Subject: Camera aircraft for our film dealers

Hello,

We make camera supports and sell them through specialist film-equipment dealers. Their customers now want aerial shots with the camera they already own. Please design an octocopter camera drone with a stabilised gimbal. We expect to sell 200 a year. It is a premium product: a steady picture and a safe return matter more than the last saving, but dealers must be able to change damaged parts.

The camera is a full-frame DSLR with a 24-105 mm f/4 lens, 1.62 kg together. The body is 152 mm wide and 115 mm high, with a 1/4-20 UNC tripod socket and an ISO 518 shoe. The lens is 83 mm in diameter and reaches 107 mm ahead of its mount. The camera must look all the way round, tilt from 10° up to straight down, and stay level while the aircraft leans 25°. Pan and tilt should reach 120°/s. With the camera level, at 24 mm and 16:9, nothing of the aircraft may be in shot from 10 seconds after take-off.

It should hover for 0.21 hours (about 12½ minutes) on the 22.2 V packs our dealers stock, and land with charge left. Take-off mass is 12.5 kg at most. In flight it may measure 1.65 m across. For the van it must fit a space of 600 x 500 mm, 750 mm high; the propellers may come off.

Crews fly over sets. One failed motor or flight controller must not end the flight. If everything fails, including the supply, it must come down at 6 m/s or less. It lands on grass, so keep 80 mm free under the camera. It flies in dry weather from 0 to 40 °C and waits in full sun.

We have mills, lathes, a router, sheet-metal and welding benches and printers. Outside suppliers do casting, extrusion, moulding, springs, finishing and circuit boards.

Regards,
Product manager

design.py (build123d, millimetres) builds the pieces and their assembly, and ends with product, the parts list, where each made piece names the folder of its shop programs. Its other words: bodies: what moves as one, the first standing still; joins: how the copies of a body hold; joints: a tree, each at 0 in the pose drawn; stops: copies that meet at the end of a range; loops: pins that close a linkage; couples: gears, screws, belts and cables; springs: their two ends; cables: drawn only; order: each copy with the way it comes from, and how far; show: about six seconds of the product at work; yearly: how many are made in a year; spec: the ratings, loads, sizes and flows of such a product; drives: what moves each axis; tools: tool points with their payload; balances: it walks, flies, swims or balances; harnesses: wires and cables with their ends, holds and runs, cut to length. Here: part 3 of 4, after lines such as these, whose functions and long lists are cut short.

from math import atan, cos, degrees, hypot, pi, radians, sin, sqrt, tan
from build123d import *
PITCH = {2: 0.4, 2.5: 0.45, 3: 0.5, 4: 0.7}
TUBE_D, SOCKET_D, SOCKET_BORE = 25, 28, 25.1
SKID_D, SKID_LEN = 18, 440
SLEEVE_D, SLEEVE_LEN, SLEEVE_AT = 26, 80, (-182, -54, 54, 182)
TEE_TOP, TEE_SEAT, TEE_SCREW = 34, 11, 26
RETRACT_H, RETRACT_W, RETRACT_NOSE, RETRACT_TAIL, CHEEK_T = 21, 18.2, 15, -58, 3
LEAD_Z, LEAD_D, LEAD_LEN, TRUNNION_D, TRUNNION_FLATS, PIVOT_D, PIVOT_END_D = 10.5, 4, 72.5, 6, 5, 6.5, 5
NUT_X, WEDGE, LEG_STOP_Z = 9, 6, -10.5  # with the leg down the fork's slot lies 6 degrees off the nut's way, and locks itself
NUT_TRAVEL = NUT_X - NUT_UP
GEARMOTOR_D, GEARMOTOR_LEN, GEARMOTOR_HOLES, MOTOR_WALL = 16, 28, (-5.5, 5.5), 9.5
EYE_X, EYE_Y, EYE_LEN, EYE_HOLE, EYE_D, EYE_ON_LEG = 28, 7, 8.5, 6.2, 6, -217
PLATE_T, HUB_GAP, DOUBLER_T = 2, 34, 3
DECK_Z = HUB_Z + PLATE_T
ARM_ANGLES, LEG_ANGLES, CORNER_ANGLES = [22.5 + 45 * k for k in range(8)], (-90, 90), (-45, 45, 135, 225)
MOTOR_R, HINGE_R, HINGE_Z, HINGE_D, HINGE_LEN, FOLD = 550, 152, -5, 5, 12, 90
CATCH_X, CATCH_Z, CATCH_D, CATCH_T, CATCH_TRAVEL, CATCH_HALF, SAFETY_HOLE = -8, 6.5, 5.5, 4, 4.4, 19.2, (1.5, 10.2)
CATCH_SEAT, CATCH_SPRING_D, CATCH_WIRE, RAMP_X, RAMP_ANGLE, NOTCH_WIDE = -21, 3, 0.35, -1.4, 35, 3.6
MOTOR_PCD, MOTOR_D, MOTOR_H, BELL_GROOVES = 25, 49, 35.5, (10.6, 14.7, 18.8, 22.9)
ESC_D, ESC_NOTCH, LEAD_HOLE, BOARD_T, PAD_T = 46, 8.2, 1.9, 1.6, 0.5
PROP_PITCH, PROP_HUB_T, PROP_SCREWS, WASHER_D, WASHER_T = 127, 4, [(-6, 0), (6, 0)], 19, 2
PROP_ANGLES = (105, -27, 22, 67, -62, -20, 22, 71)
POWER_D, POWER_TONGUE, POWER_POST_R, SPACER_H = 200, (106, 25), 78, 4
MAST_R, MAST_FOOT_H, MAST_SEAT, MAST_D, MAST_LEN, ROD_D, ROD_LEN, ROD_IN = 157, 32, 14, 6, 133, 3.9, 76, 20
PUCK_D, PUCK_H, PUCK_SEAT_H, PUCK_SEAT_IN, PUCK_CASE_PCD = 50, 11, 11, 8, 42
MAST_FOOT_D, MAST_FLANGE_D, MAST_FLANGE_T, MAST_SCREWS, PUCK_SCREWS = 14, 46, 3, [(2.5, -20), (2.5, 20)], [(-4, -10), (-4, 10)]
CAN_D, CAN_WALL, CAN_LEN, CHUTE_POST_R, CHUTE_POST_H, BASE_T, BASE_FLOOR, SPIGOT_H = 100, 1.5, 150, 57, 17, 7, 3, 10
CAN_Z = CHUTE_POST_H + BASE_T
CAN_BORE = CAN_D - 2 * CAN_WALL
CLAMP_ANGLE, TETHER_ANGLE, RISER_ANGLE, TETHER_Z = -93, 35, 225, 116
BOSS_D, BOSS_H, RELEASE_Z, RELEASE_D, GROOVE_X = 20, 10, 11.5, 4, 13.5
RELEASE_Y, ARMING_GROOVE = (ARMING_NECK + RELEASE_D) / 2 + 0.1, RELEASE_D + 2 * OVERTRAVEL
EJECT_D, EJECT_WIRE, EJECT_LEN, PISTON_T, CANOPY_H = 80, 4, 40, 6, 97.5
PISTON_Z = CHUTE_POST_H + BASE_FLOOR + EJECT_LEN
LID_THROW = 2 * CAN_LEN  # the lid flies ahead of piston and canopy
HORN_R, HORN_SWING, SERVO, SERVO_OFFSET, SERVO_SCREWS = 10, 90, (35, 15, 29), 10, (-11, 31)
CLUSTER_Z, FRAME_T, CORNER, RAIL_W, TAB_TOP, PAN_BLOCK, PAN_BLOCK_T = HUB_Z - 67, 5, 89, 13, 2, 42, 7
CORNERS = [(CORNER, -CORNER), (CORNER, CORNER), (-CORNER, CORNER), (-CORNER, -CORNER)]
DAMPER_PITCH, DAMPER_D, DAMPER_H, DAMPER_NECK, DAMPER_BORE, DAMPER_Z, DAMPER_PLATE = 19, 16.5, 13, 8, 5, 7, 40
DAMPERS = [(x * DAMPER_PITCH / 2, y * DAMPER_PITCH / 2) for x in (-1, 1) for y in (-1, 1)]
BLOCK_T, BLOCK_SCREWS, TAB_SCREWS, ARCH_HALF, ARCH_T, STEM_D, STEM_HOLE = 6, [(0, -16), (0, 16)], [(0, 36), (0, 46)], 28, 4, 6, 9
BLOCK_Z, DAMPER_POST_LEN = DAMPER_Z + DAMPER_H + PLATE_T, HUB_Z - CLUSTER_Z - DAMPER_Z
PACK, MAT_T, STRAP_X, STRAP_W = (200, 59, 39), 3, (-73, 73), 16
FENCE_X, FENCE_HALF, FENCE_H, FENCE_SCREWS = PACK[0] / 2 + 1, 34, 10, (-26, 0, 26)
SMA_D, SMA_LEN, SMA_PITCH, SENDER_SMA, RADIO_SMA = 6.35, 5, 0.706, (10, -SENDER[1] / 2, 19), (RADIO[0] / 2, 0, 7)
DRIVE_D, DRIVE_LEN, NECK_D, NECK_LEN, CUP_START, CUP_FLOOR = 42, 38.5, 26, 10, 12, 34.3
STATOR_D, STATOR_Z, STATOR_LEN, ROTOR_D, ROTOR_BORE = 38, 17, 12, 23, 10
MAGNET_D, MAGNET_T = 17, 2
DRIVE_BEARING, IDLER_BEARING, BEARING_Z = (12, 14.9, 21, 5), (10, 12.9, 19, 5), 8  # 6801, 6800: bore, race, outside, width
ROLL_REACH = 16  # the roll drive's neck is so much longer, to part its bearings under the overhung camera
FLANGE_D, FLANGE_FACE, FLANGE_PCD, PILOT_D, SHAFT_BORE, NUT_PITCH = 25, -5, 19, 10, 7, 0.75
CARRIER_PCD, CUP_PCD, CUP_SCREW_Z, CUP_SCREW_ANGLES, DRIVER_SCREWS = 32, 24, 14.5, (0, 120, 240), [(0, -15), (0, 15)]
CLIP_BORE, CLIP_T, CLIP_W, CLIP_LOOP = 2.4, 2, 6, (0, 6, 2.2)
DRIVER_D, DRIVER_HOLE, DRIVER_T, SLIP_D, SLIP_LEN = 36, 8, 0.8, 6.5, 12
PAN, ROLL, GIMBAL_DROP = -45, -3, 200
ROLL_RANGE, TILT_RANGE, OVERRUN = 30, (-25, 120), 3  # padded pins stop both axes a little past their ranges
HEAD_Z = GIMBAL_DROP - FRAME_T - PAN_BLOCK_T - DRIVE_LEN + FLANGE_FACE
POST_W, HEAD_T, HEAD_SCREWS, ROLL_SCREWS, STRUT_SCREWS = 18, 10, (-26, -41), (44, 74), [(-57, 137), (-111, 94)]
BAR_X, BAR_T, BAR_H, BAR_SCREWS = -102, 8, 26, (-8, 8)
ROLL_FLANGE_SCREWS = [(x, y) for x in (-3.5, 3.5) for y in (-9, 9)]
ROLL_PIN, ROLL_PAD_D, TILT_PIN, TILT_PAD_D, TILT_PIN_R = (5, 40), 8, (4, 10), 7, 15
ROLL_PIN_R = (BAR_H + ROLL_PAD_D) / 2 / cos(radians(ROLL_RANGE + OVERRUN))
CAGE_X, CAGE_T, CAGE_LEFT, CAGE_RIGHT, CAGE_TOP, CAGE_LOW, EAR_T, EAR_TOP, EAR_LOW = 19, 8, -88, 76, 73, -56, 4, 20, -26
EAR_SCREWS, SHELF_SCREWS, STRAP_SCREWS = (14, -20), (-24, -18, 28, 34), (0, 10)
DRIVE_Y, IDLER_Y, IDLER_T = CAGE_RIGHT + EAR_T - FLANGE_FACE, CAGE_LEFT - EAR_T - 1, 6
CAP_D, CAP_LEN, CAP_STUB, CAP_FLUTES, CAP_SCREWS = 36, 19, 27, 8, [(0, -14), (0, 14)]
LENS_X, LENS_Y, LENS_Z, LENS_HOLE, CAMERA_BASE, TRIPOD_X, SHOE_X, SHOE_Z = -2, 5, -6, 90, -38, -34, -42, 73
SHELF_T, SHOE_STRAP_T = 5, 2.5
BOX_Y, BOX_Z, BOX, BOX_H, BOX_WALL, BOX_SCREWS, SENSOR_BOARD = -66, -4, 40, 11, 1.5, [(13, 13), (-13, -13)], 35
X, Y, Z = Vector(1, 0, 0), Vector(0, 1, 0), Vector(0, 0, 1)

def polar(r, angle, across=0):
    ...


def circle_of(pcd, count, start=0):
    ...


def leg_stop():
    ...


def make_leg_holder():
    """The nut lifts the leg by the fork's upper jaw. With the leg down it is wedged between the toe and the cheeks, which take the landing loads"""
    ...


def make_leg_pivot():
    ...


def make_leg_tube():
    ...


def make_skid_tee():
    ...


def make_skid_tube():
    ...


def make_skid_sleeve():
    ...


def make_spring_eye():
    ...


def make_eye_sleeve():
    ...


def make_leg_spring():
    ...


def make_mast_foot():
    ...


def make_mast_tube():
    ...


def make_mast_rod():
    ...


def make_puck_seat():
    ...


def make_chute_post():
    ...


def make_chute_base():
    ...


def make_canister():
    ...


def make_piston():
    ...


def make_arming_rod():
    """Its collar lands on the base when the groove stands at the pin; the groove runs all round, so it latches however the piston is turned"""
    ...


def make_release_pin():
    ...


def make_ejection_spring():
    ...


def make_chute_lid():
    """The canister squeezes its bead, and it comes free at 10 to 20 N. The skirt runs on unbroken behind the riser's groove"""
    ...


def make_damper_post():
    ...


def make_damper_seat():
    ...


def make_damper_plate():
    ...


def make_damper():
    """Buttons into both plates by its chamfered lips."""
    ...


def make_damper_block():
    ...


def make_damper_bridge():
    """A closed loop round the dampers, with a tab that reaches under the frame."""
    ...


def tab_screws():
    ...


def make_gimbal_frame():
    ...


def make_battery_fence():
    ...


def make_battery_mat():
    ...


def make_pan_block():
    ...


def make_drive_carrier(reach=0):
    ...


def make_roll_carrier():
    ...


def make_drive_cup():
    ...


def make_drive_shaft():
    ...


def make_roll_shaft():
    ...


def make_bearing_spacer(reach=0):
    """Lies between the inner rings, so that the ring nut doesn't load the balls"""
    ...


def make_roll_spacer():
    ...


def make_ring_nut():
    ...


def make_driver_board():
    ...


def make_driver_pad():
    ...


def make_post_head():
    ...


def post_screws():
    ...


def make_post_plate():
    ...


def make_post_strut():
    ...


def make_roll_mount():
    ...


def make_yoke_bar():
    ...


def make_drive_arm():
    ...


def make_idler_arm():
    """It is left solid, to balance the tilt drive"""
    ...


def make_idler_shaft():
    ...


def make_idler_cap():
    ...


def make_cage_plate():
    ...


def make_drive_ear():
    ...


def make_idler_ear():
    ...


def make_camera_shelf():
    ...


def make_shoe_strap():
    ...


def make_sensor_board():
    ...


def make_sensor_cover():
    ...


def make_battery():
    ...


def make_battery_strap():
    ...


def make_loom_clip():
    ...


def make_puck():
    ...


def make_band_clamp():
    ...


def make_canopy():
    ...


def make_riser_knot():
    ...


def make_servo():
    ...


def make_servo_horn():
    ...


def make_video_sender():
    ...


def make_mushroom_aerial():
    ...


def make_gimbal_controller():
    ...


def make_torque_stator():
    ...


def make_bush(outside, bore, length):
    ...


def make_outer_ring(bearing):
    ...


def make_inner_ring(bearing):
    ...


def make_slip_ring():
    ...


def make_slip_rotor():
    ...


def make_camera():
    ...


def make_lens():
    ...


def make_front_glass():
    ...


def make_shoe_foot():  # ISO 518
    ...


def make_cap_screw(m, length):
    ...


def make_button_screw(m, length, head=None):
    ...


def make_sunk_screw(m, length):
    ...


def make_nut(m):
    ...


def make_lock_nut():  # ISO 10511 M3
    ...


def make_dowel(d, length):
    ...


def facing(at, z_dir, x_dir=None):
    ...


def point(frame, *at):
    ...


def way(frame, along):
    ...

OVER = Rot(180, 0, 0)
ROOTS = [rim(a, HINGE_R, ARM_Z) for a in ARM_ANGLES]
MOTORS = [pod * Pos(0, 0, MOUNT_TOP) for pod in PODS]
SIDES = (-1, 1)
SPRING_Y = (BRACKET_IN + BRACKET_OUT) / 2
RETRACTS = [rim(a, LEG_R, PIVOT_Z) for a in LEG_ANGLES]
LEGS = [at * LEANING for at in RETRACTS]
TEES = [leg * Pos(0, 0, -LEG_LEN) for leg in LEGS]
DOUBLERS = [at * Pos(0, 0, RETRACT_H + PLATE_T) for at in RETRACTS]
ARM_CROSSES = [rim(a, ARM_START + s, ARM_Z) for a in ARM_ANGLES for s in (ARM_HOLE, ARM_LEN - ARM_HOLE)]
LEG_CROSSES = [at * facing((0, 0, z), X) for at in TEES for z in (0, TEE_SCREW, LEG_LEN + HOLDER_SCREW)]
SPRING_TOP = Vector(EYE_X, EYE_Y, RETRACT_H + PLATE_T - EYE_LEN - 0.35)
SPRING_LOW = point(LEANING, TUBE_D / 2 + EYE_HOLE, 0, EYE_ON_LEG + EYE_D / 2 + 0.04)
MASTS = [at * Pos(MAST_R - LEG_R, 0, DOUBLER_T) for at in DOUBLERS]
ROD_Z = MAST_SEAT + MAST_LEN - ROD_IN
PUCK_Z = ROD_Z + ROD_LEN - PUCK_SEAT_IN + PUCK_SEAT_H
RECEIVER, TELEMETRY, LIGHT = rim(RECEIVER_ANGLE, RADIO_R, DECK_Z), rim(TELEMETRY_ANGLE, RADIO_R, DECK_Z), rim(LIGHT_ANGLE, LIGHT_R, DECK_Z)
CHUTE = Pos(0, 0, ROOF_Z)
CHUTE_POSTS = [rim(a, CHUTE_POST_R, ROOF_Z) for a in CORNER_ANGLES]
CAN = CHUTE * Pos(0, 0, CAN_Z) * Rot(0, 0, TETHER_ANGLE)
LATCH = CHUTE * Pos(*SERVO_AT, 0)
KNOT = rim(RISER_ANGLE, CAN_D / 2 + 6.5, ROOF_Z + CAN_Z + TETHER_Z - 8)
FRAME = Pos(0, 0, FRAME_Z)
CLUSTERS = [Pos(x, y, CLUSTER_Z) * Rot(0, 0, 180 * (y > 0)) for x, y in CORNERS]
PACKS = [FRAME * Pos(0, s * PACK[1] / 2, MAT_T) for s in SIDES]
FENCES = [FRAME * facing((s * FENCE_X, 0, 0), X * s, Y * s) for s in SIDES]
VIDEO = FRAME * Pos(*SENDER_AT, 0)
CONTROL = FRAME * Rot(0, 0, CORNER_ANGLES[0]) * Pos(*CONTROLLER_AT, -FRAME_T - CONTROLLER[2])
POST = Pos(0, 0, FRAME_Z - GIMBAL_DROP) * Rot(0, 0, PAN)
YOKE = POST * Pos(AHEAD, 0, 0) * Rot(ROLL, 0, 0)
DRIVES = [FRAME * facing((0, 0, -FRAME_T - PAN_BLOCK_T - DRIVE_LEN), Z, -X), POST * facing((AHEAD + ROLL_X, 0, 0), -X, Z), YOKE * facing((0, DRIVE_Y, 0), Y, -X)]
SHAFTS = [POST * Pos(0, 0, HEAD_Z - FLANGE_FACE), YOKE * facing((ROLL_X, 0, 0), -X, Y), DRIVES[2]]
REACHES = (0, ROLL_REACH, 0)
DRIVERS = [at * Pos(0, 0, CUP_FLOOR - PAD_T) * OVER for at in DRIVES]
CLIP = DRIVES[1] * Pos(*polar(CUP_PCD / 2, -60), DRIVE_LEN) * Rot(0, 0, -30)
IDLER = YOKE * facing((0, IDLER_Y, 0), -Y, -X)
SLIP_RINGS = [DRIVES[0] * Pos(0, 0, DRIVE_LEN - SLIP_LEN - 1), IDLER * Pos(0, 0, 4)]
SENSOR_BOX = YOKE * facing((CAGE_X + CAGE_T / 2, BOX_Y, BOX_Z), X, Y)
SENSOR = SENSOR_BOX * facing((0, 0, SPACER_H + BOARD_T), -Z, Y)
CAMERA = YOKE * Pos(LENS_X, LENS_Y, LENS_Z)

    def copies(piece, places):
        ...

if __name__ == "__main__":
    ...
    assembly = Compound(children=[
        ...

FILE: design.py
        *copies(make_leg_pivot(), [at * facing((0, 0, 0), Y) for at in RETRACTS]),  # Leg pivot
        *copies(make_leg_pivot(), [at * facing((leg_stop()[0], 0, leg_stop()[1]), Y) for at in RETRACTS]),  # Leg stop
        *copies(make_leg_holder(), LEGS),  # Leg holder
        *copies(make_leg_tube(), [at * Pos(0, 0, TEE_SEAT) for at in TEES]),  # Leg tube
        *copies(make_skid_tee(), TEES),  # Skid tee
        *copies(make_skid_tube(), [at * facing((0, -SKID_LEN / 2, 0), Y, X) for at in TEES]),  # Skid tube
        *copies(make_skid_sleeve(), [at * facing((0, y, 0), Y) for at in TEES for y in SLEEVE_AT]),  # Skid sleeve
        *copies(make_button_screw(3, 6), [at * facing((0, 0, s * SOCKET_D / 2), Z * s) for at in LEG_CROSSES for s in SIDES]),  # Leg screw
        *copies(make_eye_sleeve(), [at * facing((-TUBE_D / 2, 0, EYE_ON_LEG), X) for at in LEGS]),  # Eye sleeve
        *copies(make_spring_eye(), [p for top, leg in zip(DOUBLERS, LEGS) for p in (top * Pos(EYE_X, EYE_Y, 0) * OVER, leg * facing((TUBE_D / 2, 0, EYE_ON_LEG), X, Z))]),  # Spring eye
        *copies(make_button_screw(3, 8), [at * Pos(EYE_X, EYE_Y, DOUBLER_T) for at in DOUBLERS]),  # Upper eye screw
        *copies(make_button_screw(3, 30), [at * facing((-TUBE_D / 2, 0, EYE_ON_LEG), -X) for at in LEGS]),  # Lower eye screw
        *copies(make_leg_spring(), [at * facing(SPRING_LOW, SPRING_TOP - SPRING_LOW) for at in RETRACTS]),  # Leg spring

        *copies(make_mast_foot(), MASTS),  # Mast foot
        *copies(make_button_screw(3, 12), [at * Pos(x, y, MAST_FLANGE_T) for at in MASTS for x, y in MAST_SCREWS]),  # Mast screw
        *copies(make_lock_nut(), [at * Pos(x, y, -DOUBLER_T) * OVER for at in MASTS for x, y in MAST_SCREWS]),  # Mast nut
        *copies(make_mast_tube(), [at * Pos(0, 0, MAST_SEAT) for at in MASTS]),  # Mast tube
        *copies(make_mast_rod(), [at * Pos(0, 0, ROD_Z) for at in MASTS]),  # Mast rod
        *copies(make_puck_seat(), [at * Pos(0, 0, PUCK_Z - PUCK_SEAT_H) for at in MASTS]),  # Puck seat
        *copies(make_puck(), [at * Pos(0, 0, PUCK_Z) for at in MASTS]),  # Navigation puck
        *copies(make_sunk_screw(2, 5), [at * Pos(x, y, PUCK_Z - 2) * OVER for at in MASTS for x, y in PUCK_SCREWS]),  # Puck screw

        *copies(make_chute_post(), CHUTE_POSTS),  # Chute post
        *copies(make_button_screw(4, 8), [at * Pos(0, 0, -PLATE_T) * OVER for at in CHUTE_POSTS]),  # Chute post screw
        CHUTE * Pos(0, 0, CHUTE_POST_H) * make_chute_base(),  # Chute base-1
        *copies(make_cap_screw(4, 16), [at * Pos(0, 0, CAN_Z) for at in CHUTE_POSTS]),  # Chute base screw
        CAN * make_canister(),  # Canister-1
        CHUTE * Pos(0, 0, CAN_Z + CAN_LEN) * Rot(0, 0, CLAMP_ANGLE) * make_band_clamp(),  # Band clamp-1
        CAN * facing((CAN_D / 2, 0, TETHER_Z), X) * make_nut(2),  # Tether nut-1
        CAN * facing((CAN_BORE / 2, 0, TETHER_Z), -X) * make_sunk_screw(2, 8),  # Tether screw-1
        CHUTE * Pos(0, 0, PISTON_Z - EJECT_LEN) * make_ejection_spring(),  # Ejection spring-1
        CHUTE * Pos(0, 0, PISTON_Z) * make_piston(),  # Piston-1
        CHUTE * Pos(0, 0, RELEASE_Z) * make_arming_rod(),  # Arming rod-1
        CHUTE * Pos(0, 0, PISTON_Z + PISTON_T) * make_button_screw(4, 12),  # Piston screw-1
        CHUTE * facing((0, RELEASE_Y, RELEASE_Z), X) * make_release_pin(),  # Release pin-1
        LATCH * make_servo(),  # Latch servo-1
        LATCH * Rot(0, 0, 90 + HORN_SWING / 2) * make_servo_horn(),  # Latch horn-1
        *copies(make_cap_screw(2, 6), [LATCH * Pos(x, 0, 1.5) for x in SERVO_SCREWS]),  # Servo screw
        *copies(make_nut(2), [LATCH * Pos(x, 0, -PLATE_T) * Rot(180, 0, 90) for x in SERVO_SCREWS]),  # Servo nut
        CHUTE * Pos(0, 0, PISTON_Z + PISTON_T) * make_canopy(),  # Canopy-1
        KNOT * make_riser_knot(),  # Riser knot-1
        CAN * Pos(0, 0, CAN_LEN) * make_chute_lid(),  # Chute lid-1

        *copies(make_damper_post(), [at * Pos(0, 0, DAMPER_Z) for at in CLUSTERS]),  # Damper post
        *copies(make_button_screw(4, 10), [Pos(x, y, DECK_Z) for x, y in CORNERS]),  # Damper post screw
        *copies(make_damper_seat(), [at * Pos(0, 0, DAMPER_Z - PLATE_T) for at in CLUSTERS]),  # Damper seat
        *copies(make_button_screw(3, 10), [at * Pos(0, 0, DAMPER_Z - PLATE_T) * OVER for at in CLUSTERS]),  # Seat screw
        *copies(make_damper(), [at * Pos(x, y, DAMPER_Z + DAMPER_H / 2) for at in CLUSTERS for x, y in DAMPERS]),  # Damper
        *copies(make_damper_plate(), [at * Pos(0, 0, BLOCK_Z - PLATE_T) for at in CLUSTERS]),  # Damper plate
        *copies(make_damper_block(), [at * Pos(0, 0, BLOCK_Z) for at in CLUSTERS]),  # Damper block
        *copies(make_button_screw(3, 12), [at * Pos(x, y, BLOCK_Z - PLATE_T) * OVER for at in CLUSTERS for x, y in BLOCK_SCREWS]),  # Block screw
        *copies(make_damper_bridge(), CLUSTERS),  # Damper bridge
        FRAME * make_gimbal_frame(),  # Gimbal frame-1
        *copies(make_sunk_screw(3, 10), [FRAME * Pos(x, y, 0) for x, y in tab_screws()]),  # Bridge screw
        FRAME * Pos(0, 0, -FRAME_T - PAN_BLOCK_T) * make_pan_block(),  # Pan block-1
        FRAME * make_battery_mat(),  # Battery mat-1
        *copies(make_battery_fence(), FENCES),  # Battery fence
        *copies(make_button_screw(2.5, 8), [at * Pos(y, -FRAME_T / 2, PLATE_T) for at in FENCES for y in FENCE_SCREWS]),  # Fence screw
        *copies(make_battery(), PACKS),  # Battery
        *copies(make_battery_strap(), [FRAME * Pos(x, 0, 0) for x in STRAP_X]),  # Battery strap
        VIDEO * make_video_sender(),  # Video sender-1
        VIDEO * Pos(SENDER_SMA) * Pos(0, -9, 0) * make_mushroom_aerial(),  # Mushroom aerial-1
        CONTROL * make_gimbal_controller(),  # Gimbal controller-1

        DRIVES[0] * make_drive_carrier(),  # Drive carrier-1
        DRIVES[1] * make_roll_carrier(),  # Roll carrier-1
        DRIVES[2] * make_drive_carrier(),  # Tilt carrier-1
        *copies(make_drive_cup(), DRIVES[:2]),  # Drive cup
        DRIVES[2] * make_drive_cup(),  # Tilt cup-1
        *copies(make_button_screw(2.5, 6), [at * Rot(0, 0, a) * facing((DRIVE_D / 2, 0, CUP_SCREW_Z), X) for at in DRIVES for a in CUP_SCREW_ANGLES]),  # Cup screw

        *copies(make_outer_ring(DRIVE_BEARING), [at * Pos(0, 0, z) for at, reach in zip(DRIVES, REACHES) for z in (-reach, BEARING_Z)]),  # Drive bearing outer
        *copies(make_inner_ring(DRIVE_BEARING), [at * Pos(0, 0, z) for at, reach in zip(SHAFTS, REACHES) for z in (-reach, BEARING_Z)]),  # Drive bearing inner
        *copies(make_drive_shaft(), SHAFTS[::2]),  # Drive shaft
        SHAFTS[1] * make_roll_shaft(),  # Roll shaft-1
        *copies(make_bearing_spacer(), [at * Pos(0, 0, DRIVE_BEARING[3]) for at in SHAFTS[::2]]),  # Bearing spacer
        SHAFTS[1] * Pos(0, 0, DRIVE_BEARING[3] - ROLL_REACH) * make_roll_spacer(),  # Roll spacer-1
        *copies(make_ring_nut(), [at * Pos(0, 0, BEARING_Z + DRIVE_BEARING[3]) for at in SHAFTS]),  # Ring nut
        *copies(make_torque_stator(), [at * Pos(0, 0, STATOR_Z) for at in DRIVES]),  # Torque stator
        *copies(make_bush(ROTOR_D, ROTOR_BORE, STATOR_LEN), [at * Pos(0, 0, STATOR_Z) for at in SHAFTS]),  # Torque rotor
        *copies(make_bush(MAGNET_D, ROTOR_BORE, MAGNET_T), [at * Pos(0, 0, STATOR_Z + STATOR_LEN) for at in SHAFTS]),  # Encoder magnet
        *copies(make_driver_pad(), [at * Pos(0, 0, -PAD_T) for at in DRIVERS]),  # Driver pad
        *copies(make_driver_board(), DRIVERS),  # Driver board
        *copies(make_cap_screw(2, 5), [at * Pos(x, y, DRIVER_T) for at in DRIVERS for x, y in DRIVER_SCREWS]),  # Driver screw
        *copies(make_slip_ring(), SLIP_RINGS),  # Slip ring
        *copies(make_slip_rotor(), SLIP_RINGS),  # Slip rotor
        *copies(make_sunk_screw(3, 16), [FRAME * Pos(x, y, 0) for x, y in circle_of(CUP_PCD, 3)]),  # Pan screw
        *copies(make_cap_screw(2.5, 16), [at * Pos(x, y, 0) * OVER for at in DRIVES[1:] for x, y in circle_of(CARRIER_PCD, 3, 60)]),  # Carrier screw

        POST * Pos(0, 0, HEAD_Z - HEAD_T) * make_post_head(),  # Post head-1
        *copies(make_sunk_screw(3, 14), [SHAFTS[0] * Pos(x, y, FLANGE_FACE - HEAD_T) * OVER for x, y in circle_of(FLANGE_PCD, 3)]),  # Pan flange screw
        *copies(make_post_plate(), [POST * facing((0, y, 0), -Y, X) for y in (-POST_W / 2, POST_W / 2 + PLATE_T)]),  # Post plate
        POST * facing((0, POST_W / 2, 0), -Y, X) * make_post_strut(),  # Post strut-1
        *copies(make_button_screw(3, 8), [POST * facing((x, s * (POST_W / 2 + PLATE_T), z), Y * s) for s in SIDES for x, z in post_screws()]),  # Post screw
        DRIVES[1] * make_roll_mount(),  # Roll mount-1
        DRIVES[1] * Pos(ROLL_PIN_R, 0, NECK_LEN) * OVER * make_dowel(*ROLL_PIN),  # Roll stop pin-1
        DRIVES[1] * Pos(ROLL_PIN_R, 0, FLANGE_FACE - ROLL_REACH) * OVER * make_bush(ROLL_PAD_D, ROLL_PIN[0], BAR_T),  # Roll stop pad-1
        CLIP * make_loom_clip(),  # Loom clip-1
        CLIP * Pos(0, 0, CLIP_T) * make_button_screw(3, 6),  # Clip screw-1
        YOKE * facing((BAR_X - BAR_T / 2, 0, 0), X, Y) * make_yoke_bar(),  # Yoke bar-1
        *copies(make_button_screw(3, 12), [SHAFTS[1] * Pos(x, y, FLANGE_FACE - ROLL_REACH - BAR_T) * OVER for x, y in ROLL_FLANGE_SCREWS]),  # Roll flange screw
        DRIVES[2] * make_drive_arm(),  # Drive arm-1
        *copies(make_sunk_screw(3, 16), [DRIVES[2] * Pos(-BAR_X, z, NECK_LEN) for z in BAR_SCREWS]),  # Drive arm screw
        IDLER * make_idler_arm(),  # Idler arm-1
        IDLER * Pos(TILT_PIN_R, 0, IDLER_T) * OVER * make_dowel(*TILT_PIN),  # Tilt stop pin-1
        IDLER * Pos(TILT_PIN_R, 0, 0) * OVER * make_bush(TILT_PAD_D, TILT_PIN[0], EAR_T),  # Tilt stop pad-1
        *copies(make_sunk_screw(3, 12), [IDLER * Pos(-BAR_X, z, IDLER_T) for z in BAR_SCREWS]),  # Idler arm screw
        IDLER * make_outer_ring(IDLER_BEARING),  # Idler bearing outer-1
        IDLER * make_inner_ring(IDLER_BEARING),  # Idler bearing inner-1
        IDLER * Pos(0, 0, -1) * make_idler_shaft(),  # Idler shaft-1
        IDLER * Pos(0, 0, IDLER_T) * make_idler_cap(),  # Idler cap-1
        IDLER * Pos(0, 0, IDLER_T + CAP_STUB) * make_button_screw(3, 6),  # Stub screw-1
        *copies(make_sunk_screw(2.5, 12), [IDLER * Pos(x, y, 0) * OVER for x, y in CAP_SCREWS]),  # Idler cap screw

        YOKE * facing((CAGE_X - CAGE_T / 2, 0, 0), X, Y) * make_cage_plate(),  # Cage plate-1
        YOKE * facing((0, CAGE_RIGHT + EAR_T, 0), -Y, X) * make_drive_ear(),  # Drive ear-1
        YOKE * facing((0, CAGE_LEFT, 0), -Y, X) * make_idler_ear(),  # Idler ear-1
        *copies(make_sunk_screw(3, 8), [YOKE * facing((CAGE_X, y + s * EAR_T, z), Y * s) for s, y in zip(SIDES, (CAGE_LEFT, CAGE_RIGHT)) for z in EAR_SCREWS]),  # Ear screw
        *copies(make_sunk_screw(3, 8), [SHAFTS[2] * Pos(x, y, FLANGE_FACE - EAR_T) * OVER for x, y in circle_of(FLANGE_PCD, 3)]),  # Tilt flange screw
        YOKE * make_camera_shelf(),  # Camera shelf-1
        *copies(make_button_screw(2.5, 8), [YOKE * Pos(CAGE_X, y, CAGE_LOW - 3) * OVER for y in SHELF_SCREWS]),  # Shelf screw
        YOKE * Pos(0, 0, CAGE_TOP) * make_shoe_strap(),  # Shoe strap-1
        *copies(make_button_screw(2.5, 8), [YOKE * Pos(CAGE_X, y, CAGE_TOP + SHOE_STRAP_T) for y in STRAP_SCREWS]),  # Strap screw
        *copies(make_bush(4.5, 2.2, SPACER_H), [SENSOR_BOX * Pos(x, y, 0) for x, y in BOX_SCREWS]),  # Sensor spacer
        SENSOR * make_sensor_board(),  # Sensor board-1
        SENSOR_BOX * make_sensor_cover(),  # Sensor cover-1
        *copies(make_sunk_screw(2, 16), [SENSOR_BOX * Pos(x, y, BOX_H) for x, y in BOX_SCREWS]),  # Sensor screw
        CAMERA * make_camera(),  # Camera-1
        CAMERA * facing((0, 0, 0), X) * make_lens(),  # Lens-1
        CAMERA * facing((98, 0, 0), X) * make_front_glass(),  # Front glass-1
        CAMERA * Pos(TRIPOD_X, 0, CAMERA_BASE - SHELF_T) * OVER * make_button_screw(6.35, 9.5, (11, 3.3, 4)),  # Tripod screw-1
        CAMERA * Pos(SHOE_X, 0, SHOE_Z) * make_shoe_foot(),  # Shoe foot-1
        YOKE * Pos(LENS_X + SHOE_X, LENS_Y, CAGE_TOP + SHOE_STRAP_T) * make_button_screw(4, 8),  # Shoe screw-1
    ])


# The product

ALU, STRONG_ALU, LAMINATE, STAINLESS, BRASS = "aluminium 6061-T6", "aluminium 7075-T6", "phenolic laminate", "stainless steel 303", "brass C360"
HARD_STAINLESS, BRONZE, ACETAL = "stainless steel 420", "phosphor bronze", "acetal (POM)"
SILVER, BLACK, CARBON, RED = "#dcdcde anodised", "#1c1d21 anodised", "#38373b plastic", "#a5202c anodised"
ARMS, PAIR, FOUR, THREE = range(1, 9), (1, 2), (1, 2, 3, 4), (1, 2, 3)
MOTOR = "brushless outrunner motor 4114, 380 rpm/V, 24 V 500 W"
GEARMOTOR = "gear motor 16 mm, 12 V 4 W, 200 rpm, 0.08 N m, with M4 lead screw"
TORQUE_MOTOR = "frameless torque motor 38 x 12, 20 ohm, 24 V 10 W, 0.21 N m"
SLIP = "capsule slip ring 6.5 mm, 8 ways, 1.5 A"
LATCH_SERVO = "metal-geared mini servo, 5 V 3 W, 0.75 N m"
AUTOPILOT = "autopilot with inertial unit and barometer, 5 V 1.5 W"
PARACHUTE = "parachute 3.8 m2, packed, with lines and riser"
DSLR = "full-frame DSLR camera with 24-105 mm f/4 lens"
STATUS = "LED status light, 5 V 0.5 W"


def made(material, finish, *names, folder=None):
    return {name: {"folder": folder or name.lower().replace(" ", "_"), "material": material, "finish": finish} for name in names}


def standard(size, *names, finish="stainless steel"):
    return {name: {"bought": size, "finish": finish} for name in names}


def unit(name, finish, grams, **more):
    return {"bought": name, "finish": finish, "grams": grams, **more}


def threads(d, start, end, places=((0, 0),), male=False, pitch=None):
    return [{"male": male, "d": d, "pitch": pitch or PITCH[d], "from": [x, y, start], "to": [x, y, end]} for x, y in places]


def sma(at, along, male):
    return [{"male": male, "d": SMA_D, "pitch": SMA_PITCH, "from": at, "to": Vector(at) + along * SMA_LEN}]


def of(k, *names):
    """The copies that belong to the k-th of several like groups; "2 Hinge pin" stands for two in each."""
    counted = [(int(name.split()[0]), name.split(" ", 1)[1]) if name[0].isdigit() else (1, name) for name in names]
    return [f"{name}-{(k - 1) * count + n}" for count, name in counted for n in range(1, count + 1)]


def put(names, along=None, travel=30, **more):
    return {"put": [names] if isinstance(names, str) else names, **({"from": along, "travel": travel} if along is not None else {}), **more}


def joined(how, names, other):
    return [[name, other, how] for name in names]


pieces = {
    **made(LAMINATE, "#6a6a6f plastic", "Lower plate"),
    **made(LAMINATE, CARBON, "Upper plate", "Leg doubler", "Arm tube", "Leg tube", "Skid tube", "Mast tube", "Canister", "Damper seat", "Damper plate", "Post plate", "Battery fence"),
    **made(ALU, SILVER, "Root bracket", "Root socket", "Motor mount", "Pod cover", "Light foot", "Retract body", "Retract cheek", "Skid tee", "Mast rod", "Chute post", "Chute base",
           "Damper post", "Damper block", "Eye sleeve"),
    **made(ALU, BLACK, "Leg pillar", "Mast foot", "Puck seat", "Damper bridge", "Gimbal frame", "Drive carrier", "Roll carrier", "Drive cup", "Pan block", "Post head", "Post strut", "Roll mount", "Yoke bar", "Drive arm", "Idler arm", "Idler cap",
           "Cage plate", "Drive ear", "Idler ear", "Camera shelf", "Shoe strap"),
    **made(ALU, BLACK, "Propeller washer", folder="prop_washer"),
    **made(ALU, "aluminium", "Tilt carrier", folder="drive_carrier"),
    **made(ALU, "aluminium", "Tilt cup", folder="drive_cup"),
    **made(STRONG_ALU, SILVER, "Leg holder", "Cross bush", "Arming rod"),
    **made(ALU, RED, "Catch knob"),
    **made(STAINLESS, "stainless steel", "Leg pivot", "Drive shaft", "Roll shaft", "Idler shaft"),
    **made(STAINLESS, "stainless steel", "Leg stop", folder="leg_pivot"),
    **made(HARD_STAINLESS, "stainless steel", "Catch bar"),
    **made(ALU, "aluminium", "Bearing spacer", "Roll spacer"),
    **made(STAINLESS, "black ptfe", "Release pin"),
    **made("stainless steel 304", "stainless steel", "Catch spring", "Leg spring", "Ejection spring"),
    **made(BRONZE, "bronze", "Retract nut"),
    **made(BRASS, "brass", "Thrust collar", "Spring eye", "Ring nut"),
    **made("FR4", "green plastic", "Power board", "Speed controller", "Driver board", "Sensor board"),
    **made("silicone", "grey rubber", "Controller pad", "Driver pad"),
    **made("silicone", "#f2700f rubber", "Damper"),
    **made("foam", "#29282b rubber", "Skid sleeve", "Autopilot pad", "Battery mat"),
    **made("ASA", "#1c1d21 plastic", "Sensor cover"),
    **made(ACETAL, "#1c1d21 plastic", "Piston"),
    **made("silicone", "#1c1d21 rubber", "Chute lid", "Loom gland"),
    **standard("ISO7380 M2.5x6", "Cup screw"),
    **standard("ISO7380 M2.5x8", "Shelf screw", "Strap screw", "Fence screw", finish="blackened steel"),
    **standard("ISO7380 M3x6", "Foot screw", "Top screw", "Upper arm screw", "Clip screw", "Stub screw"),
    **standard("ISO7380 M3x6", "Leg screw", "Pivot screw", finish="blackened steel"),
    **standard("ISO7380 M3x8", "Upper eye screw", "Post screw", "Pillar screw", finish="blackened steel"),
    **standard("ISO7380 M3x10", "Cheek screw", "Seat screw", "Light screw"),
    **standard("ISO7380 M3x12", "Board screw", "Block screw", "Mast screw", "Roll flange screw"),
    **standard("ISO7380 M3x30", "Lower eye screw"),
    **standard("ISO7380 M4x8", "Chute post screw", "Shoe screw"),
    **standard("ISO7380 M4x10", "Damper post screw"),
    **standard("ISO7380 M4x12", "Piston screw"),
    **standard("ISO4762 M2x5", "Driver screw", "Controller screw"),
    **standard("ISO4762 M2x6", "Servo screw"),
    **standard("ISO4762 M2x12", "Gearmotor screw"),
    **standard("ISO4762 M2.5x16", "Carrier screw", finish="blackened steel"),
    **standard("ISO4762 M3x6", "Lower arm screw"),
    **standard("ISO4762 M3x10", "Propeller screw", finish="blackened steel"),
    **standard("ISO4762 M3x16", "Retract screw"),
    **standard("ISO4762 M4x16", "Chute base screw"),
    **standard("ISO10642 M2x5", "Puck screw", finish="blackened steel"),
    **standard("ISO10642 M2x16", "Sensor screw"),
    **standard("ISO10642 M2x8", "Tether screw"),
    **standard("ISO10642 M2.5x12", "Idler cap screw"),
    **standard("ISO10642 M3x8", "Motor screw", "Ear screw", "Tilt flange screw", finish="blackened steel"),
    **standard("ISO10642 M3x10", "Bridge screw"),
    **standard("ISO10642 M3x12", "Idler arm screw"),
    **standard("ISO10642 M3x14", "Pan flange screw"),
    **standard("ISO10642 M3x16", "Drive arm screw", "Pan screw"),
    **standard("ISO10642 M3x20", "Pod screw", finish="blackened steel"),
    **standard("ISO4032 M2", "Servo nut", "Tether nut"),
    **standard("ISO4032 M3", "Light nut"),
    **standard("ISO10511 M3", "Board nut", "Mast nut"),
    **standard("ISO2338 4x10", "Tilt stop pin"),
    **standard("ISO2338 5x12", "Hinge pin"),
    **standard("ISO2338 5x40", "Roll stop pin"),
    **standard("BEARING 6801", "Drive bearing outer", "Drive bearing inner"),
    **standard("BEARING 6800", "Idler bearing outer", "Idler bearing inner"),
    "Motor base": unit(MOTOR, "aluminium", 22, threads=threads(3, 0, 4.6, circle_of(MOTOR_PCD, 4, 45))),
    "Motor winding": unit(MOTOR, "copper", 72),
    "Motor bell": unit(MOTOR, "#111114 paint", 56, threads=threads(3, MOTOR_H, MOTOR_H - 6, PROP_SCREWS)),
    "Propeller CCW": unit("carbon propeller 370 x 127 mm, anticlockwise", "#454347 plastic", 24),
    "Propeller CW": unit("carbon propeller 370 x 127 mm, clockwise", "#454347 plastic", 24),
    "Retract motor": unit(GEARMOTOR, "zinc steel", 26, threads=threads(2, 0, -4, [(0, y) for y in GEARMOTOR_HOLES])),
    "Lead screw": unit(GEARMOTOR, "steel", 6, threads=threads(LEAD_D, 2.1, LEAD_LEN, male=True)),
    "Grommet": unit("rubber grommet 6 x 9 x 2", "black rubber", 0.3, material="rubber"),
    "Roll stop pad": unit("rubber sleeve 5 x 8 x 8", "black rubber", 0.3, material="rubber"),
    "Tilt stop pad": unit("rubber sleeve 4 x 7 x 4", "black rubber", 0.1, material="rubber"),
    "Bridle eye bolt": unit("forged stainless eye bolt M4 x 7", "blackened steel", 4, threads=threads(4, 0, -7, male=True)),
    "Loom clip": unit("nylon P-clip 2.4 mm for M3", "black plastic", 0.2, material="PA6"),
    "Board spacer": unit("nylon spacer 3.2 x 7 x 4", "white plastic", 0.15, material="PA6"),
    "Sensor spacer": unit("nylon spacer 2.2 x 4.5 x 4", "white plastic", 0.06, material="PA6"),
    "Battery socket": unit("XT90PW board socket, 45 A, 90 A peak", "#f0c030 plastic", 8),
    "Battery plug": unit("XT90-S anti-spark plug with angled cap, 45 A, 90 A peak", "#f0c030 plastic", 8),
    "Battery": unit("lithium polymer battery 22.2 V 8 Ah, with protection and thermistor", "black plastic", 1000),
    "Battery strap": unit("hook-and-loop strap 16 x 450", "black fabric", 5, material="fabric"),
    "Autopilot": unit(AUTOPILOT, BLACK, 26),
    "Autopilot stack": unit(AUTOPILOT, "green plastic", 44),
    "Receiver": unit("radio receiver 2.4 GHz, 5 V 0.3 W", "black plastic", 12, threads=sma(RADIO_SMA, X, True)),
    "Control aerial": unit("dipole aerial 2.4 GHz, SMA elbow", "black plastic", 8, threads=sma((0, 0, 0), X, False)),
    "Telemetry radio": unit("telemetry radio 433 MHz, 5 V 0.5 W", "black plastic", 16, threads=sma(RADIO_SMA, X, True)),
    "Whip aerial": unit("whip aerial 433 MHz, SMA elbow", "black plastic", 10, threads=sma((0, 0, 0), X, False)),
    "Status light": unit(STATUS, "black plastic", 7),
    "Light lens": unit(STATUS, "white plastic", 0.3),
    "Navigation puck": unit("satellite receiver with compass, 5 V 0.3 W", "#2c2c30 plastic", 30, threads=threads(2, 0, 4, PUCK_SCREWS)),
    "Band clamp": unit("worm-drive band clamp 90-110 x 9", "stainless steel", 24, material="stainless steel 304"),
    "Latch servo": unit(LATCH_SERVO, "black plastic", 32),
    "Latch horn": unit(LATCH_SERVO, "aluminium", 1),
    "Canopy": unit(PARACHUTE, "#e2452c fabric", 275, material="fabric"),
    "Riser knot": unit(PARACHUTE, "black fabric", 4, material="fabric"),
    "Video sender": unit("video sender 5.8 GHz, 24 V 2 W", "#22252c paint", 35, threads=sma(SENDER_SMA, -Y, True)),
    "Mushroom aerial": unit("mushroom aerial 5.8 GHz, SMA elbow", "#3a3a3e plastic", 12, threads=sma((0, 9, 0), -Y, False)),
    "Gimbal controller": unit("gimbal controller with operator's receiver, 24 V 0.5 W", BLACK, 10),
    "Torque stator": unit(TORQUE_MOTOR, "copper", 55),
    "Torque rotor": unit(TORQUE_MOTOR, "steel", 28),
    "Encoder magnet": unit("ring magnet 17 x 10 x 2, N48H, magnetised across", "nickel", 2.2),
    "Slip ring": unit(SLIP, "black plastic", 2),
    "Slip rotor": unit(SLIP, "black plastic", 0.5),
    "Camera": unit(DSLR, "#202024 plastic", 950, threads=threads(6.35, CAMERA_BASE, CAMERA_BASE + 7, [(TRIPOD_X, 0)], pitch=1.27)),
    "Lens": unit(DSLR, "#24252a plastic", 620),
    "Front glass": unit(DSLR, "#1f332f paint", 50),
    "Tripod screw": unit("tripod screw 1/4-20 UNC x 3/8", "stainless steel", 4, threads=threads(6.35, 0, -9.5, male=True, pitch=1.27)),
    "Shoe foot": unit("accessory shoe foot ISO 518 with M4 thread", BLACK, 3, threads=threads(4, 0, CAGE_TOP - LENS_Z - SHOE_Z)),
}
pieces["Catch bar"]["threads"] = [t for s in SIDES for t in threads(3, s * (CATCH_HALF + 1), s * 25, male=True)]
pieces["Catch knob"]["threads"] = threads(3, 1.5, 7)
pieces["Drive shaft"]["threads"] = pieces["Roll shaft"]["threads"] = threads(DRIVE_BEARING[0], 12, STATOR_Z, male=True, pitch=NUT_PITCH)
pieces["Ring nut"]["threads"] = threads(DRIVE_BEARING[0], 0, 3.8, pitch=NUT_PITCH)

bodies, joins, joints, stops, loops, couples, springs, drives, order = {"hub": []}, [], [], [], [], [], [], [], []

# Arms: thrust presses the socket on the bracket's bridge; the catch carries the arm's weight, and hooks it when it is folded.
# Each arm is wired on the bench: tube, socket and gland are slid over its loom before they are bonded.
for k, root, motor in zip(ARMS, ROOTS, MOTORS):
    out, across = way(root, X), way(root, Y)
    bracket, root_socket, bar, tube, mount, base, bell = of(k, "Root bracket", "Root socket", "Catch bar", "Arm tube", "Motor mount", "Motor base", "Motor bell")
    propeller = f"Propeller {'CCW' if k % 2 else 'CW'}-{(k + 1) // 2}"
    bodies[f"arm {k}"] = [root_socket, tube, mount, base, *of(k, "2 Cross bush", "2 Lower arm screw", "2 Upper arm screw", "Controller pad", "Speed controller", "4 Controller screw", "Pod cover", "2 Pod screw",
                                                              "Loom gland", "Motor winding", "4 Motor screw")]
    bodies[f"rotor {k}"] = [bell, propeller, *of(k, "Propeller washer", "2 Propeller screw")]
    bodies[f"catch {k}"] = [bar, *of(k, "2 Catch knob")]
    joins += joined("glue", [root_socket, mount], tube) + joined("press", of(k, "2 Hinge pin"), bracket) + joined("press", of(k, "Loom gland"), root_socket)
    joints += [
        {"name": f"catch {k}", "type": "slide", "on": "hub", "moves": f"catch {k}", "at": point(root, CATCH_X, 0, CATCH_Z), "axis": -out, "range": [0, CATCH_TRAVEL]},
        {"name": f"fold {k}", "type": "hinge", "on": "hub", "moves": f"arm {k}", "at": point(root, 0, 0, HINGE_Z), "axis": across, "range": [0, FOLD],
         "after": {f"catch {k}": CATCH_TRAVEL, f"rotor {k}": (ARM_ANGLES[k - 1] - PROP_ANGLES[k - 1]) * (1 if k % 2 else -1)}, "holds_by": [bar, root_socket], "lifted": True},
        {"name": f"rotor {k}", "type": "hinge", "on": f"arm {k}", "moves": f"rotor {k}", "at": motor.position, "axis": Z if k % 2 else -Z}]
    stops += [{"joint": f"catch {k}", "at": at, "between": [bar, bracket]} for at in (0, CATCH_TRAVEL)]
    stops += [{"joint": f"fold {k}", "at": 0, "between": [root_socket, bracket]}, {"joint": f"fold {k}", "at": FOLD, "between": [root_socket, "Lower plate-1"]}]
    springs += [{"copy": spring, "from": ["hub", point(root, CATCH_SEAT, s * SPRING_Y, CATCH_Z)], "to": [f"catch {k}", point(root, CATCH_X - CATCH_D / 2, s * SPRING_Y, CATCH_Z)]}
                for spring, s in zip(of(k, "2 Catch spring"), SIDES)]
    drives.append({"joint": f"rotor {k}", "by": [base, bell], "rated": 0.3, "peak": 0.55, "speed": 45000, "brake": False})
    order.append({"group": f"arm {k}", "steps": [
        put(mount), put([base, bell, *of(k, "Motor winding")], Z), put(of(k, "4 Motor screw"), -Z),
        put(of(k, "Controller pad"), -Z), put(of(k, "Speed controller"), -Z), put(of(k, "4 Controller screw"), -Z),
        put(tube, -out), put(root_socket, -out, 40), put(of(k, "Loom gland"), -out), put(of(k, "2 Cross bush"), -Z, 35), put(of(k, "2 Lower arm screw"), -Z), put(of(k, "2 Upper arm screw"), Z),
        put(of(k, "Pod cover"), -Z), put(of(k, "2 Pod screw"), -Z),
        {"group": f"bracket {k}", "steps": [put(bracket), put(of(k, "2 Catch spring"), out), put(bar, across, 50), *[put(knob, across * s) for knob, s in zip(of(k, "2 Catch knob"), SIDES)]]},
        put(f"@bracket {k}", -out), *[put(pin, across * s) for pin, s in zip(of(k, "2 Hinge pin"), SIDES)]]})

# Legs: the nut's trunnions run in the cheeks and swing the holder's fork. Down, the nut wedges the leg against its stop; the wedge locks itself, so landings don't load the screw.
# Two collars, locked on the screw with retaining compound, hand the thrust of lifting to the body's wall and spare the gear motor.
for k, retract, leg in zip(PAIR, RETRACTS, LEGS):
    out, along, up, side, fork = way(retract, X), way(retract, Y), way(leg, Z), way(leg, X), way(retract * Rot(0, -WEDGE, 0), X)
    body, gearmotor, screw, nut, holder, tube, tee, skid = of(k, "Retract body", "Retract motor", "Lead screw", "Retract nut", "Leg holder", "Leg tube", "Skid tee", "Skid tube")
    cheeks, cheek_screws, sleeves, eyes = of(k, "2 Retract cheek"), of(k, "6 Cheek screw"), of(k, "4 Skid sleeve"), of(k, "2 Spring eye")
    collars, screws, bushes = of(k, "2 Thrust collar"), of(k, "6 Leg screw"), [f"Cross bush-{len(ARM_CROSSES) + 3 * (k - 1) + n}" for n in THREE]
    pivot_screws = of(k, "4 Pivot screw")
    bodies[f"leg {k}"] = [holder, tube, tee, skid, *sleeves, eyes[1], *bushes, *screws, *of(k, "Eye sleeve", "Lower eye screw")]
    bodies[f"leg nut {k}"], bodies[f"leg screw {k}"] = [nut], [screw, *collars]
    joins += joined("glue", [*sleeves, tee], skid) + joined("glue", [tee, holder], tube) + joined("glue", collars, screw)
    joints += [
        {"name": f"leg {k}", "type": "hinge", "on": "hub", "moves": f"leg {k}", "at": retract.position, "axis": -along},  # the nut swings it through LEG_SWING
        {"name": f"leg nut {k}", "type": "slide", "on": "hub", "moves": f"leg nut {k}", "at": point(retract, NUT_X, 0, LEAD_Z), "axis": -out, "range": [0, NUT_TRAVEL], "lifted": True},
        {"name": f"leg screw {k}", "type": "hinge", "on": "hub", "moves": f"leg screw {k}", "at": point(retract, RETRACT_TAIL, 0, LEAD_Z), "axis": out}]
    loops.append({"between": [f"leg {k}", f"leg nut {k}"], "type": "slot", "at": point(retract, NUT_X, 0, LEAD_Z), "axis": along, "along": fork})
    stops += [{"joint": f"leg nut {k}", "at": at, "between": [nut, cheeks[0]]} for at in (0, NUT_TRAVEL)]
    couples.append({"follows": f"leg screw {k}", "drive": f"leg nut {k}", "ratio": 360 / PITCH[LEAD_D], "between": [screw, nut]})
    springs.append({"copy": f"Leg spring-{k}", "from": [f"leg {k}", point(retract, *SPRING_LOW)], "to": ["hub", point(retract, *SPRING_TOP)]})
    drives.append({"joint": f"leg nut {k}", "by": [gearmotor, screw], "rated": 100, "peak": 250, "speed": 2.3, "brake": False})
    order += [
        {"group": f"retract {k}", "steps": [
            {"group": f"gear motor {k}", "steps": [put([gearmotor, screw]), put(collars[0], out, 75)]},
            put(body), put(f"@gear motor {k}", -out, 80), put(of(k, "2 Gearmotor screw"), out), put(collars[1], out, 70), put(nut, out),
            put(cheeks[0], -along), put(cheek_screws[:3], -along), put(holder, path=[fork * -6, Z * -40]), put(of(k, "Leg pivot", "Leg stop"), along), put(pivot_screws[:2], -along),
            put(cheeks[1], along), put([*cheek_screws[3:], *pivot_screws[2:]], along)]},
        {"group": f"leg {k}", "steps": [
            put(tee), put(skid, along, 250), put(tube, up), put(bushes[:2], side, 35), put(screws[0:4:2], -side), put(screws[1:4:2], side),
            put(sleeves[1], -along, 220), put(sleeves[0], -along, 90), put(sleeves[2], along, 220), put(sleeves[3], along, 90),
            put(of(k, "Eye sleeve"), side), put(of(k, "Lower eye screw"), -side, 35), put(eyes[1], side)]},
        {"group": f"doubler {k}", "steps": [put(of(k, "Leg doubler")), put(eyes[0], -Z), put(of(k, "Upper eye screw"), Z)]}]
    mast = of(k, "Mast foot", "Mast tube", "Mast rod", "Puck seat")  # bonded in a jig that lines up the holes of foot and seat, and so the compass
    joins += [[a, b, "glue"] for a, b in zip(mast, mast[1:])]
    order.append({"group": f"mast {k}", "steps": [put(of(k, "Navigation puck")), put(mast[-1], -Z), put(of(k, "2 Puck screw"), -Z), *[put(name, -Z) for name in mast[-2::-1]]]})
    joins += joined("glue", [f"Autopilot-{k}", "Power board-1"], f"Autopilot pad-{k}")  # the pad is double-sided tape
    joins += [[f"Battery socket-{k}", "Power board-1", "solder"], [f"Battery plug-{k}", f"Battery socket-{k}", "press"]]  # its sprung contacts hold the plug, which pulls out by hand
    joins += [[f"Battery strap-{k}", held, "tie"] for held in ("Gimbal frame-1", "Battery mat-1", "Battery-1", "Battery-2")]

# Parachute: the horn draws the pin out of the arming rod, and the spring throws canopy and lid.
bodies |= {"latch": ["Latch horn-1"], "release": ["Release pin-1"], "piston": ["Piston-1", "Arming rod-1", "Piston screw-1"], "canopy": ["Canopy-1"], "lid": ["Chute lid-1"]}
joins += [["Canister-1", "Chute base-1", "glue"], ["Band clamp-1", "Canister-1", "clamp"]]
joints += [
    {"name": "latch", "type": "hinge", "on": "hub", "moves": "latch", "at": LATCH.position, "axis": -Z, "range": [0, HORN_SWING]},
    {"name": "release", "type": "slide", "on": "hub", "moves": "release", "at": point(CHUTE, 0, RELEASE_Y, RELEASE_Z), "axis": X},
    {"name": "lid", "type": "slide", "on": "hub", "moves": "lid", "at": point(CAN, 0, 0, CAN_LEN), "axis": Z, "range": [0, LID_THROW], "comes_out": True, "holds_by": ["Chute lid-1", "Canister-1"]},
    {"name": "piston", "type": "slide", "on": "hub", "moves": "piston", "at": point(CHUTE, 0, 0, PISTON_Z), "axis": Z, "range": [0, CAN_LEN], "after": {"latch": HORN_SWING, "lid": LID_THROW}, "comes_out": True,
     "holds_by": ["Release pin-1", "Arming rod-1"]},
    {"name": "canopy", "type": "slide", "on": "piston", "moves": "canopy", "at": point(CHUTE, 0, 0, PISTON_Z + PISTON_T), "axis": Z, "range": [0, CAN_LEN], "after": {"lid": LID_THROW}, "comes_out": True,
     "holds_by": "load"}]  # the lid shuts it in; once that is off, the airstream takes it from the piston
loops.append({"between": ["release", "latch"], "type": "slot", "at": point(LATCH, *polar(HORN_R, 90 + HORN_SWING / 2), 9), "axis": Z, "along": Y})
springs.append({"copy": "Ejection spring-1", "from": ["hub", point(CHUTE, 0, 0, PISTON_Z - EJECT_LEN)], "to": ["piston", point(CHUTE, 0, 0, PISTON_Z)]})
drives.append({"joint": "latch", "by": ["Latch servo-1", "Latch horn-1"], "rated": 0.35, "peak": 0.75, "speed": 450, "brake": False})
order += [
    {"group": "piston", "steps": [put("Piston-1"), put("Arming rod-1", -Z), put("Piston screw-1", Z)]},
    {"group": "canister", "steps": [put("Chute base-1"), put("Canister-1", Z), put("Band clamp-1", Z), put("Tether screw-1", -way(CAN, X)), put("Tether nut-1", way(CAN, X)),
                                    put("Ejection spring-1", Z, 170), put("@piston", Z, 180), put("Release pin-1", X)]},
    {"group": "launcher", "steps": [put("Upper plate-1"), put(["Latch servo-1", "Latch horn-1"], Z), put(of(1, "2 Servo screw"), Z), put(of(1, "2 Servo nut"), -Z), put(of(1, "4 Chute post"), Z),
                                    put(of(1, "4 Chute post screw"), -Z), put("@canister", Z), put(of(1, "4 Chute base screw"), Z, 170)]}]

# Gimbal: three direct drives; the peak is what the 20 ohm winding gives on the packs' voltage, at 1.1 A. Cup, stator and board are changed as one.
CARRIERS, CUPS = ("Drive carrier-1", "Roll carrier-1", "Tilt carrier-1"), ("Drive cup-1", "Drive cup-2", "Tilt cup-1")
SPINDLES, SPACERS = ("Drive shaft-1", "Roll shaft-1", "Drive shaft-2"), ("Bearing spacer-1", "Roll spacer-1", "Bearing spacer-2")
GIMBAL_AXES = (("pan", "hub", "post", 1, [-360, 360], 145), ("roll", "post", "yoke", -1, [-ROLL_RANGE - ROLL, ROLL_RANGE - ROLL], 60), ("tilt", "yoke", "cage", 1, TILT_RANGE, 145))
fixed = {k: [CARRIERS[k - 1], CUPS[k - 1], *of(k, "3 Cup screw", "2 Drive bearing outer", "Torque stator", "Driver pad", "Driver board", "2 Driver screw")] for k in THREE}
turning = {k: [SPINDLES[k - 1], SPACERS[k - 1], *of(k, "2 Drive bearing inner", "Ring nut", "Torque rotor", "Encoder magnet")] for k in THREE}
bodies["post"] = [*turning[1], *fixed[2], *of(1, "Slip rotor", "Post head", "3 Pan flange screw", "2 Post plate", "Post strut", "12 Post screw", "Roll mount", "3 Carrier screw", "Loom clip", "Clip screw",
                                              "Roll stop pin", "Roll stop pad")]
bodies["yoke"] = [*turning[2], *fixed[3], *of(2, "3 Carrier screw", "Slip ring"), *of(1, "Tilt stop pin", "Tilt stop pad", "Stub screw"),
                  *of(1, "Yoke bar", "4 Roll flange screw", "Drive arm", "2 Drive arm screw", "Idler arm", "2 Idler arm screw", "Idler bearing outer", "Idler cap", "2 Idler cap screw")]
bodies["cage"] = [*turning[3], "Slip rotor-2", *of(1, "Idler bearing inner", "Idler shaft", "Cage plate", "Drive ear", "Idler ear", "4 Ear screw", "3 Tilt flange screw", "Camera shelf", "4 Shelf screw", "Shoe strap",
                                                   "2 Strap screw", "2 Sensor spacer", "Sensor board", "Sensor cover", "2 Sensor screw", "Camera", "Lens", "Front glass", "Tripod screw", "Shoe foot", "Shoe screw")]
for k, drive, (name, on, moves, sense, limits, speed) in zip(THREE, DRIVES, GIMBAL_AXES):
    back, carrier, cup, shaft = way(drive, Z), CARRIERS[k - 1], CUPS[k - 1], SPINDLES[k - 1]
    outers, inners = of(k, "2 Drive bearing outer"), of(k, "2 Drive bearing inner")
    joins += joined("press", outers, carrier) + joined("press", inners, shaft) + joined("glue", of(k, "Torque rotor", "Encoder magnet"), shaft) + joined("glue", of(k, "Torque stator"), cup)
    joints.append({"name": name, "type": "hinge", "on": on, "moves": moves, "at": drive.position, "axis": back * sense, "range": limits})
    drives.append({"joint": name, "by": of(k, "Torque stator", "Torque rotor"), "rated": 0.21, "peak": 0.33, "speed": speed, "brake": False})
    order.append({"group": f"{name} drive", "steps": [
        put(carrier), put([outers[0], inners[0]], -back), put(SPACERS[k - 1], back), put([outers[1], inners[1]], back), put(shaft, -back, 55),
        put(of(k, "Ring nut"), back), put(of(k, "Torque rotor"), back), put(of(k, "Encoder magnet"), back),
        {"group": f"{name} cup", "steps": [put(cup), put(of(k, "Driver pad"), -back), put(of(k, "Driver board"), -back), put(of(k, "2 Driver screw"), -back), put(of(k, "Torque stator"), -back)]},
        put(f"@{name} cup", back), *[put(screw, way(drive, polar(1, a) + (0,))) for screw, a in zip(of(k, "3 Cup screw"), CUP_SCREW_ANGLES)]]})
joins += [["Slip ring-1", "Drive cup-1", "glue"], ["Slip rotor-1", "Drive shaft-1", "glue"], ["Slip ring-2", "Idler cap-1", "glue"], ["Slip rotor-2", "Idler shaft-1", "glue"],
          ["Idler shaft-1", "Idler ear-1", "press"], ["Idler bearing outer-1", "Idler arm-1", "press"], ["Idler bearing inner-1", "Idler shaft-1", "press"],
          ["Roll stop pin-1", "Roll mount-1", "press"], ["Roll stop pad-1", "Roll stop pin-1", "glue"], ["Tilt stop pin-1", "Idler arm-1", "press"], ["Tilt stop pad-1", "Tilt stop pin-1", "glue"],
          ["Light lens-1", "Status light-1", "glue"]]
# These sit on double-sided tape and peel off for a change
joins += joined("glue", ["Video sender-1", "Gimbal controller-1"], "Gimbal frame-1") + joined("glue", ["Receiver-1", "Telemetry radio-1"], "Lower plate-1") + [["Light foot-1", "Status light-1", "glue"]]
ahead, right, upward, post_right = way(YOKE, X), way(YOKE, Y), way(YOKE, Z), way(POST, Y)
order += [
    {"group": "cage", "steps": [
        put("Cage plate-1"), put("Idler ear-1", -right), put(of(1, "2 Ear screw"), -right), put("Idler shaft-1", -right), put("Drive ear-1", right), put(of(2, "2 Ear screw"), right),
        {"group": "drive arm", "steps": [put("Drive arm-1"), put("@tilt drive", right), put(of(2, "3 Carrier screw"), -right)]}, put("@drive arm", right), put(of(1, "3 Tilt flange screw"), -right),
        {"group": "idler arm", "steps": [put("Idler arm-1"), put("Idler cap-1", -right), put(of(1, "2 Idler cap screw"), right), put(["Slip ring-2", "Slip rotor-2"], right),
                                         put(["Idler bearing outer-1", "Idler bearing inner-1"], right), put("Tilt stop pin-1", right), put("Tilt stop pad-1", right), put("Stub screw-1", -right)]},
        put("@idler arm", -right), put(of(1, "2 Sensor spacer"), ahead), put("Sensor board-1", ahead), put("Sensor cover-1", ahead), put(of(1, "2 Sensor screw"), ahead),
        {"group": "camera", "steps": [put(["Camera-1", "Lens-1", "Front glass-1"]), put("Camera shelf-1", -upward), put("Tripod screw-1", -upward), put("Shoe foot-1", -ahead)]},
        put("@camera", -ahead, 170), put(of(1, "4 Shelf screw"), -upward), put("Shoe strap-1", upward), put([*of(1, "2 Strap screw"), "Shoe screw-1"], upward)]},
    {"group": "gimbal", "steps": [
        {"group": "pan head", "steps": [put("@pan drive"), put(["Slip ring-1", "Slip rotor-1"], -Z, 50)]},
        put("Gimbal frame-1"), put("Pan block-1", -Z), put("@pan head", -Z), put(of(1, "3 Pan screw"), Z), put("Post head-1", -Z), put(of(1, "3 Pan flange screw"), -Z),
        {"group": "roll head", "steps": [put("Roll mount-1"), put("Roll stop pin-1", ahead), put("Roll stop pad-1", ahead), put("@roll drive", -ahead, 50), put(of(1, "3 Carrier screw"), ahead),
                                         put("Yoke bar-1", ahead), put(of(1, "4 Roll flange screw"), ahead), put("Loom clip-1", -ahead), put("Clip screw-1", -ahead)]},
        put("Post plate-1", -post_right), put("Post strut-1", post_right), put("@roll head", -Z, 60), put(of(1, "6 Post screw"), -post_right), put("Post plate-2", post_right), put(of(2, "6 Post screw"), post_right),
        put("@cage", ahead), put(of(1, "2 Drive arm screw"), right), put(of(1, "2 Idler arm screw"), -right),
        *[step for k in FOUR for step in ({"group": f"dampers {k}", "steps": [put(of(k, "Damper bridge")), put(of(k, "Damper block"), X), put(of(k, "Damper plate"), X), put(of(k, "2 Block screw"), -Z),
                                                                              put(of(k, "4 Damper"), X), put(of(k, "Damper seat"), X), put(of(k, "Damper post"), Z), put(of(k, "Seat screw"), -Z)]},
                                          put(f"@dampers {k}", -Z, 50))],
        put(of(1, "8 Bridge screw"), Z), put("Battery mat-1", Z), put("Gimbal controller-1", -Z), put("Video sender-1", Z), put("Mushroom aerial-1", -Y),
        *[put(of(k, name), X * s) for k, s in zip(PAIR, SIDES) for name in ("Battery fence", "3 Fence screw")]]}]

# Final assembly
order += [put("Lower plate-1"), put(of(1, "3 Grommet"), Z), put(of(1, "9 Board spacer"), Z),
          {"group": "power board", "steps": [put("Power board-1"), put(of(1, "2 Battery socket"), Z)]}, put("@power board", Z), put(of(1, "9 Board screw"), Z), put(of(1, "9 Board nut"), -Z)]
for k in PAIR:
    order += [put(f"@retract {k}", -Z), put(f"@doubler {k}", Z), put(of(k, "Leg pillar"), Z), put(of(k, "4 Retract screw"), Z), put(of(k, "Autopilot pad"), Z), put(of(k, "Autopilot", "Autopilot stack"), Z)]
for k in ARMS:
    order += [put(f"@arm {k}", Z, 50), put(of(k, "4 Foot screw"), -Z)]
order += [put("Light foot-1", Z), put(of(1, "2 Light screw"), -Z), put(of(1, "2 Light nut"), Z), put("@gimbal", -Z, 80), put(of(1, "4 Damper post screw"), Z)]

for k, leg in zip(PAIR, LEGS):
    order += [put(f"@leg {k}", -way(leg, Z)), put(f"Cross bush-{len(ARM_CROSSES) + 3 * k}", way(leg, X), 35), *[put(screw, way(leg, X * s)) for screw, s in zip(of(3 * k, "2 Leg screw"), SIDES)],
              put(of(k, "Leg spring"), way(leg, Y)), put(f"@mast {k}", Z), put(of(k, "2 Mast screw"), Z), put(of(k, "2 Mast nut"), -Z)]
order += [put(["Status light-1", "Light lens-1"], Z), put(["Receiver-1", "Telemetry radio-1"], Z), put("Control aerial-1", way(RECEIVER, X)), put("Whip aerial-1", way(TELEMETRY, X)),
          put("@launcher", path=[Z * 60, X * 320]), put(of(1, "16 Top screw"), Z), put(of(1, "4 Bridle eye bolt"), Z), put(of(1, "6 Pillar screw"), path=[Z * 30, X * 100]),
          put("Canopy-1", Z, 130), put("Riser knot-1", way(KNOT, X)), put("Chute lid-1", Z),
          *[put(f"Battery-{k}", path=[Z * (FENCE_H - MAT_T + 1), X * 220]) for k in PAIR], put(of(1, "2 Battery strap"), in_place="wound"), put(of(1, "2 Battery plug"), X),
          put(of(1, "4 Propeller CCW", "4 Propeller CW"), Z), put(of(1, "8 Propeller washer"), Z), put(of(1, "16 Propeller screw"), Z)]

# Wiring. VBAT, 22.2 V, comes from two packs through XT90 plugs, which are the main switch: 60 A in the hover, 90 A without end, and 168 A at full throttle, which the autopilots allow for ten seconds.
# Each rotor: a speed controller under its motor, which holds it to 21 A, fed through a 25 A fuse, an XT60 plug and the arm loom.
# +5V_1 and +5V_2: one converter for each autopilot and its puck. Either of them keeps the throttle selectors and the supervisor alive, and charges the reserve that fires the parachute without any supply.
# +5V: radios and light, each behind its own fuse. +12V, 2 A: the legs only, each on a DRV8231A that limits it to 0.8 A and reports the rise of current at the end of the travel.
# Each gimbal axis: a driver board with its angle sensor in the drive's cup, on VBAT through its own 1 A fuse and pair of wires; the video sender has a fourth pair.
# The gimbal's own CAN bus, and the video with its own return, run as twisted pairs through both slip rings.

COLOURS = {"GND": "black", "CANH": "white", "CANL": "blue", "VIDEO": "yellow", "VIDEO_RETURN": "brown", "PWM": "white", "U": "black", "V": "red", "W": "yellow",
           "LEG1_A": "red", "LEG1_B": "white", "LEG2_A": "red", "LEG2_B": "white"}
harnesses = []


def pilot_nets(k):
    return [f"+5V_{k}", "GND", *[f"M{arm}_{k}" for arm in ARMS], "CANH", "CANL", "SBUS", "UPLINK", "DOWNLINK"]


def on_board(copy, ref, **more):
    return {"board": copy, "ref": ref, **more}
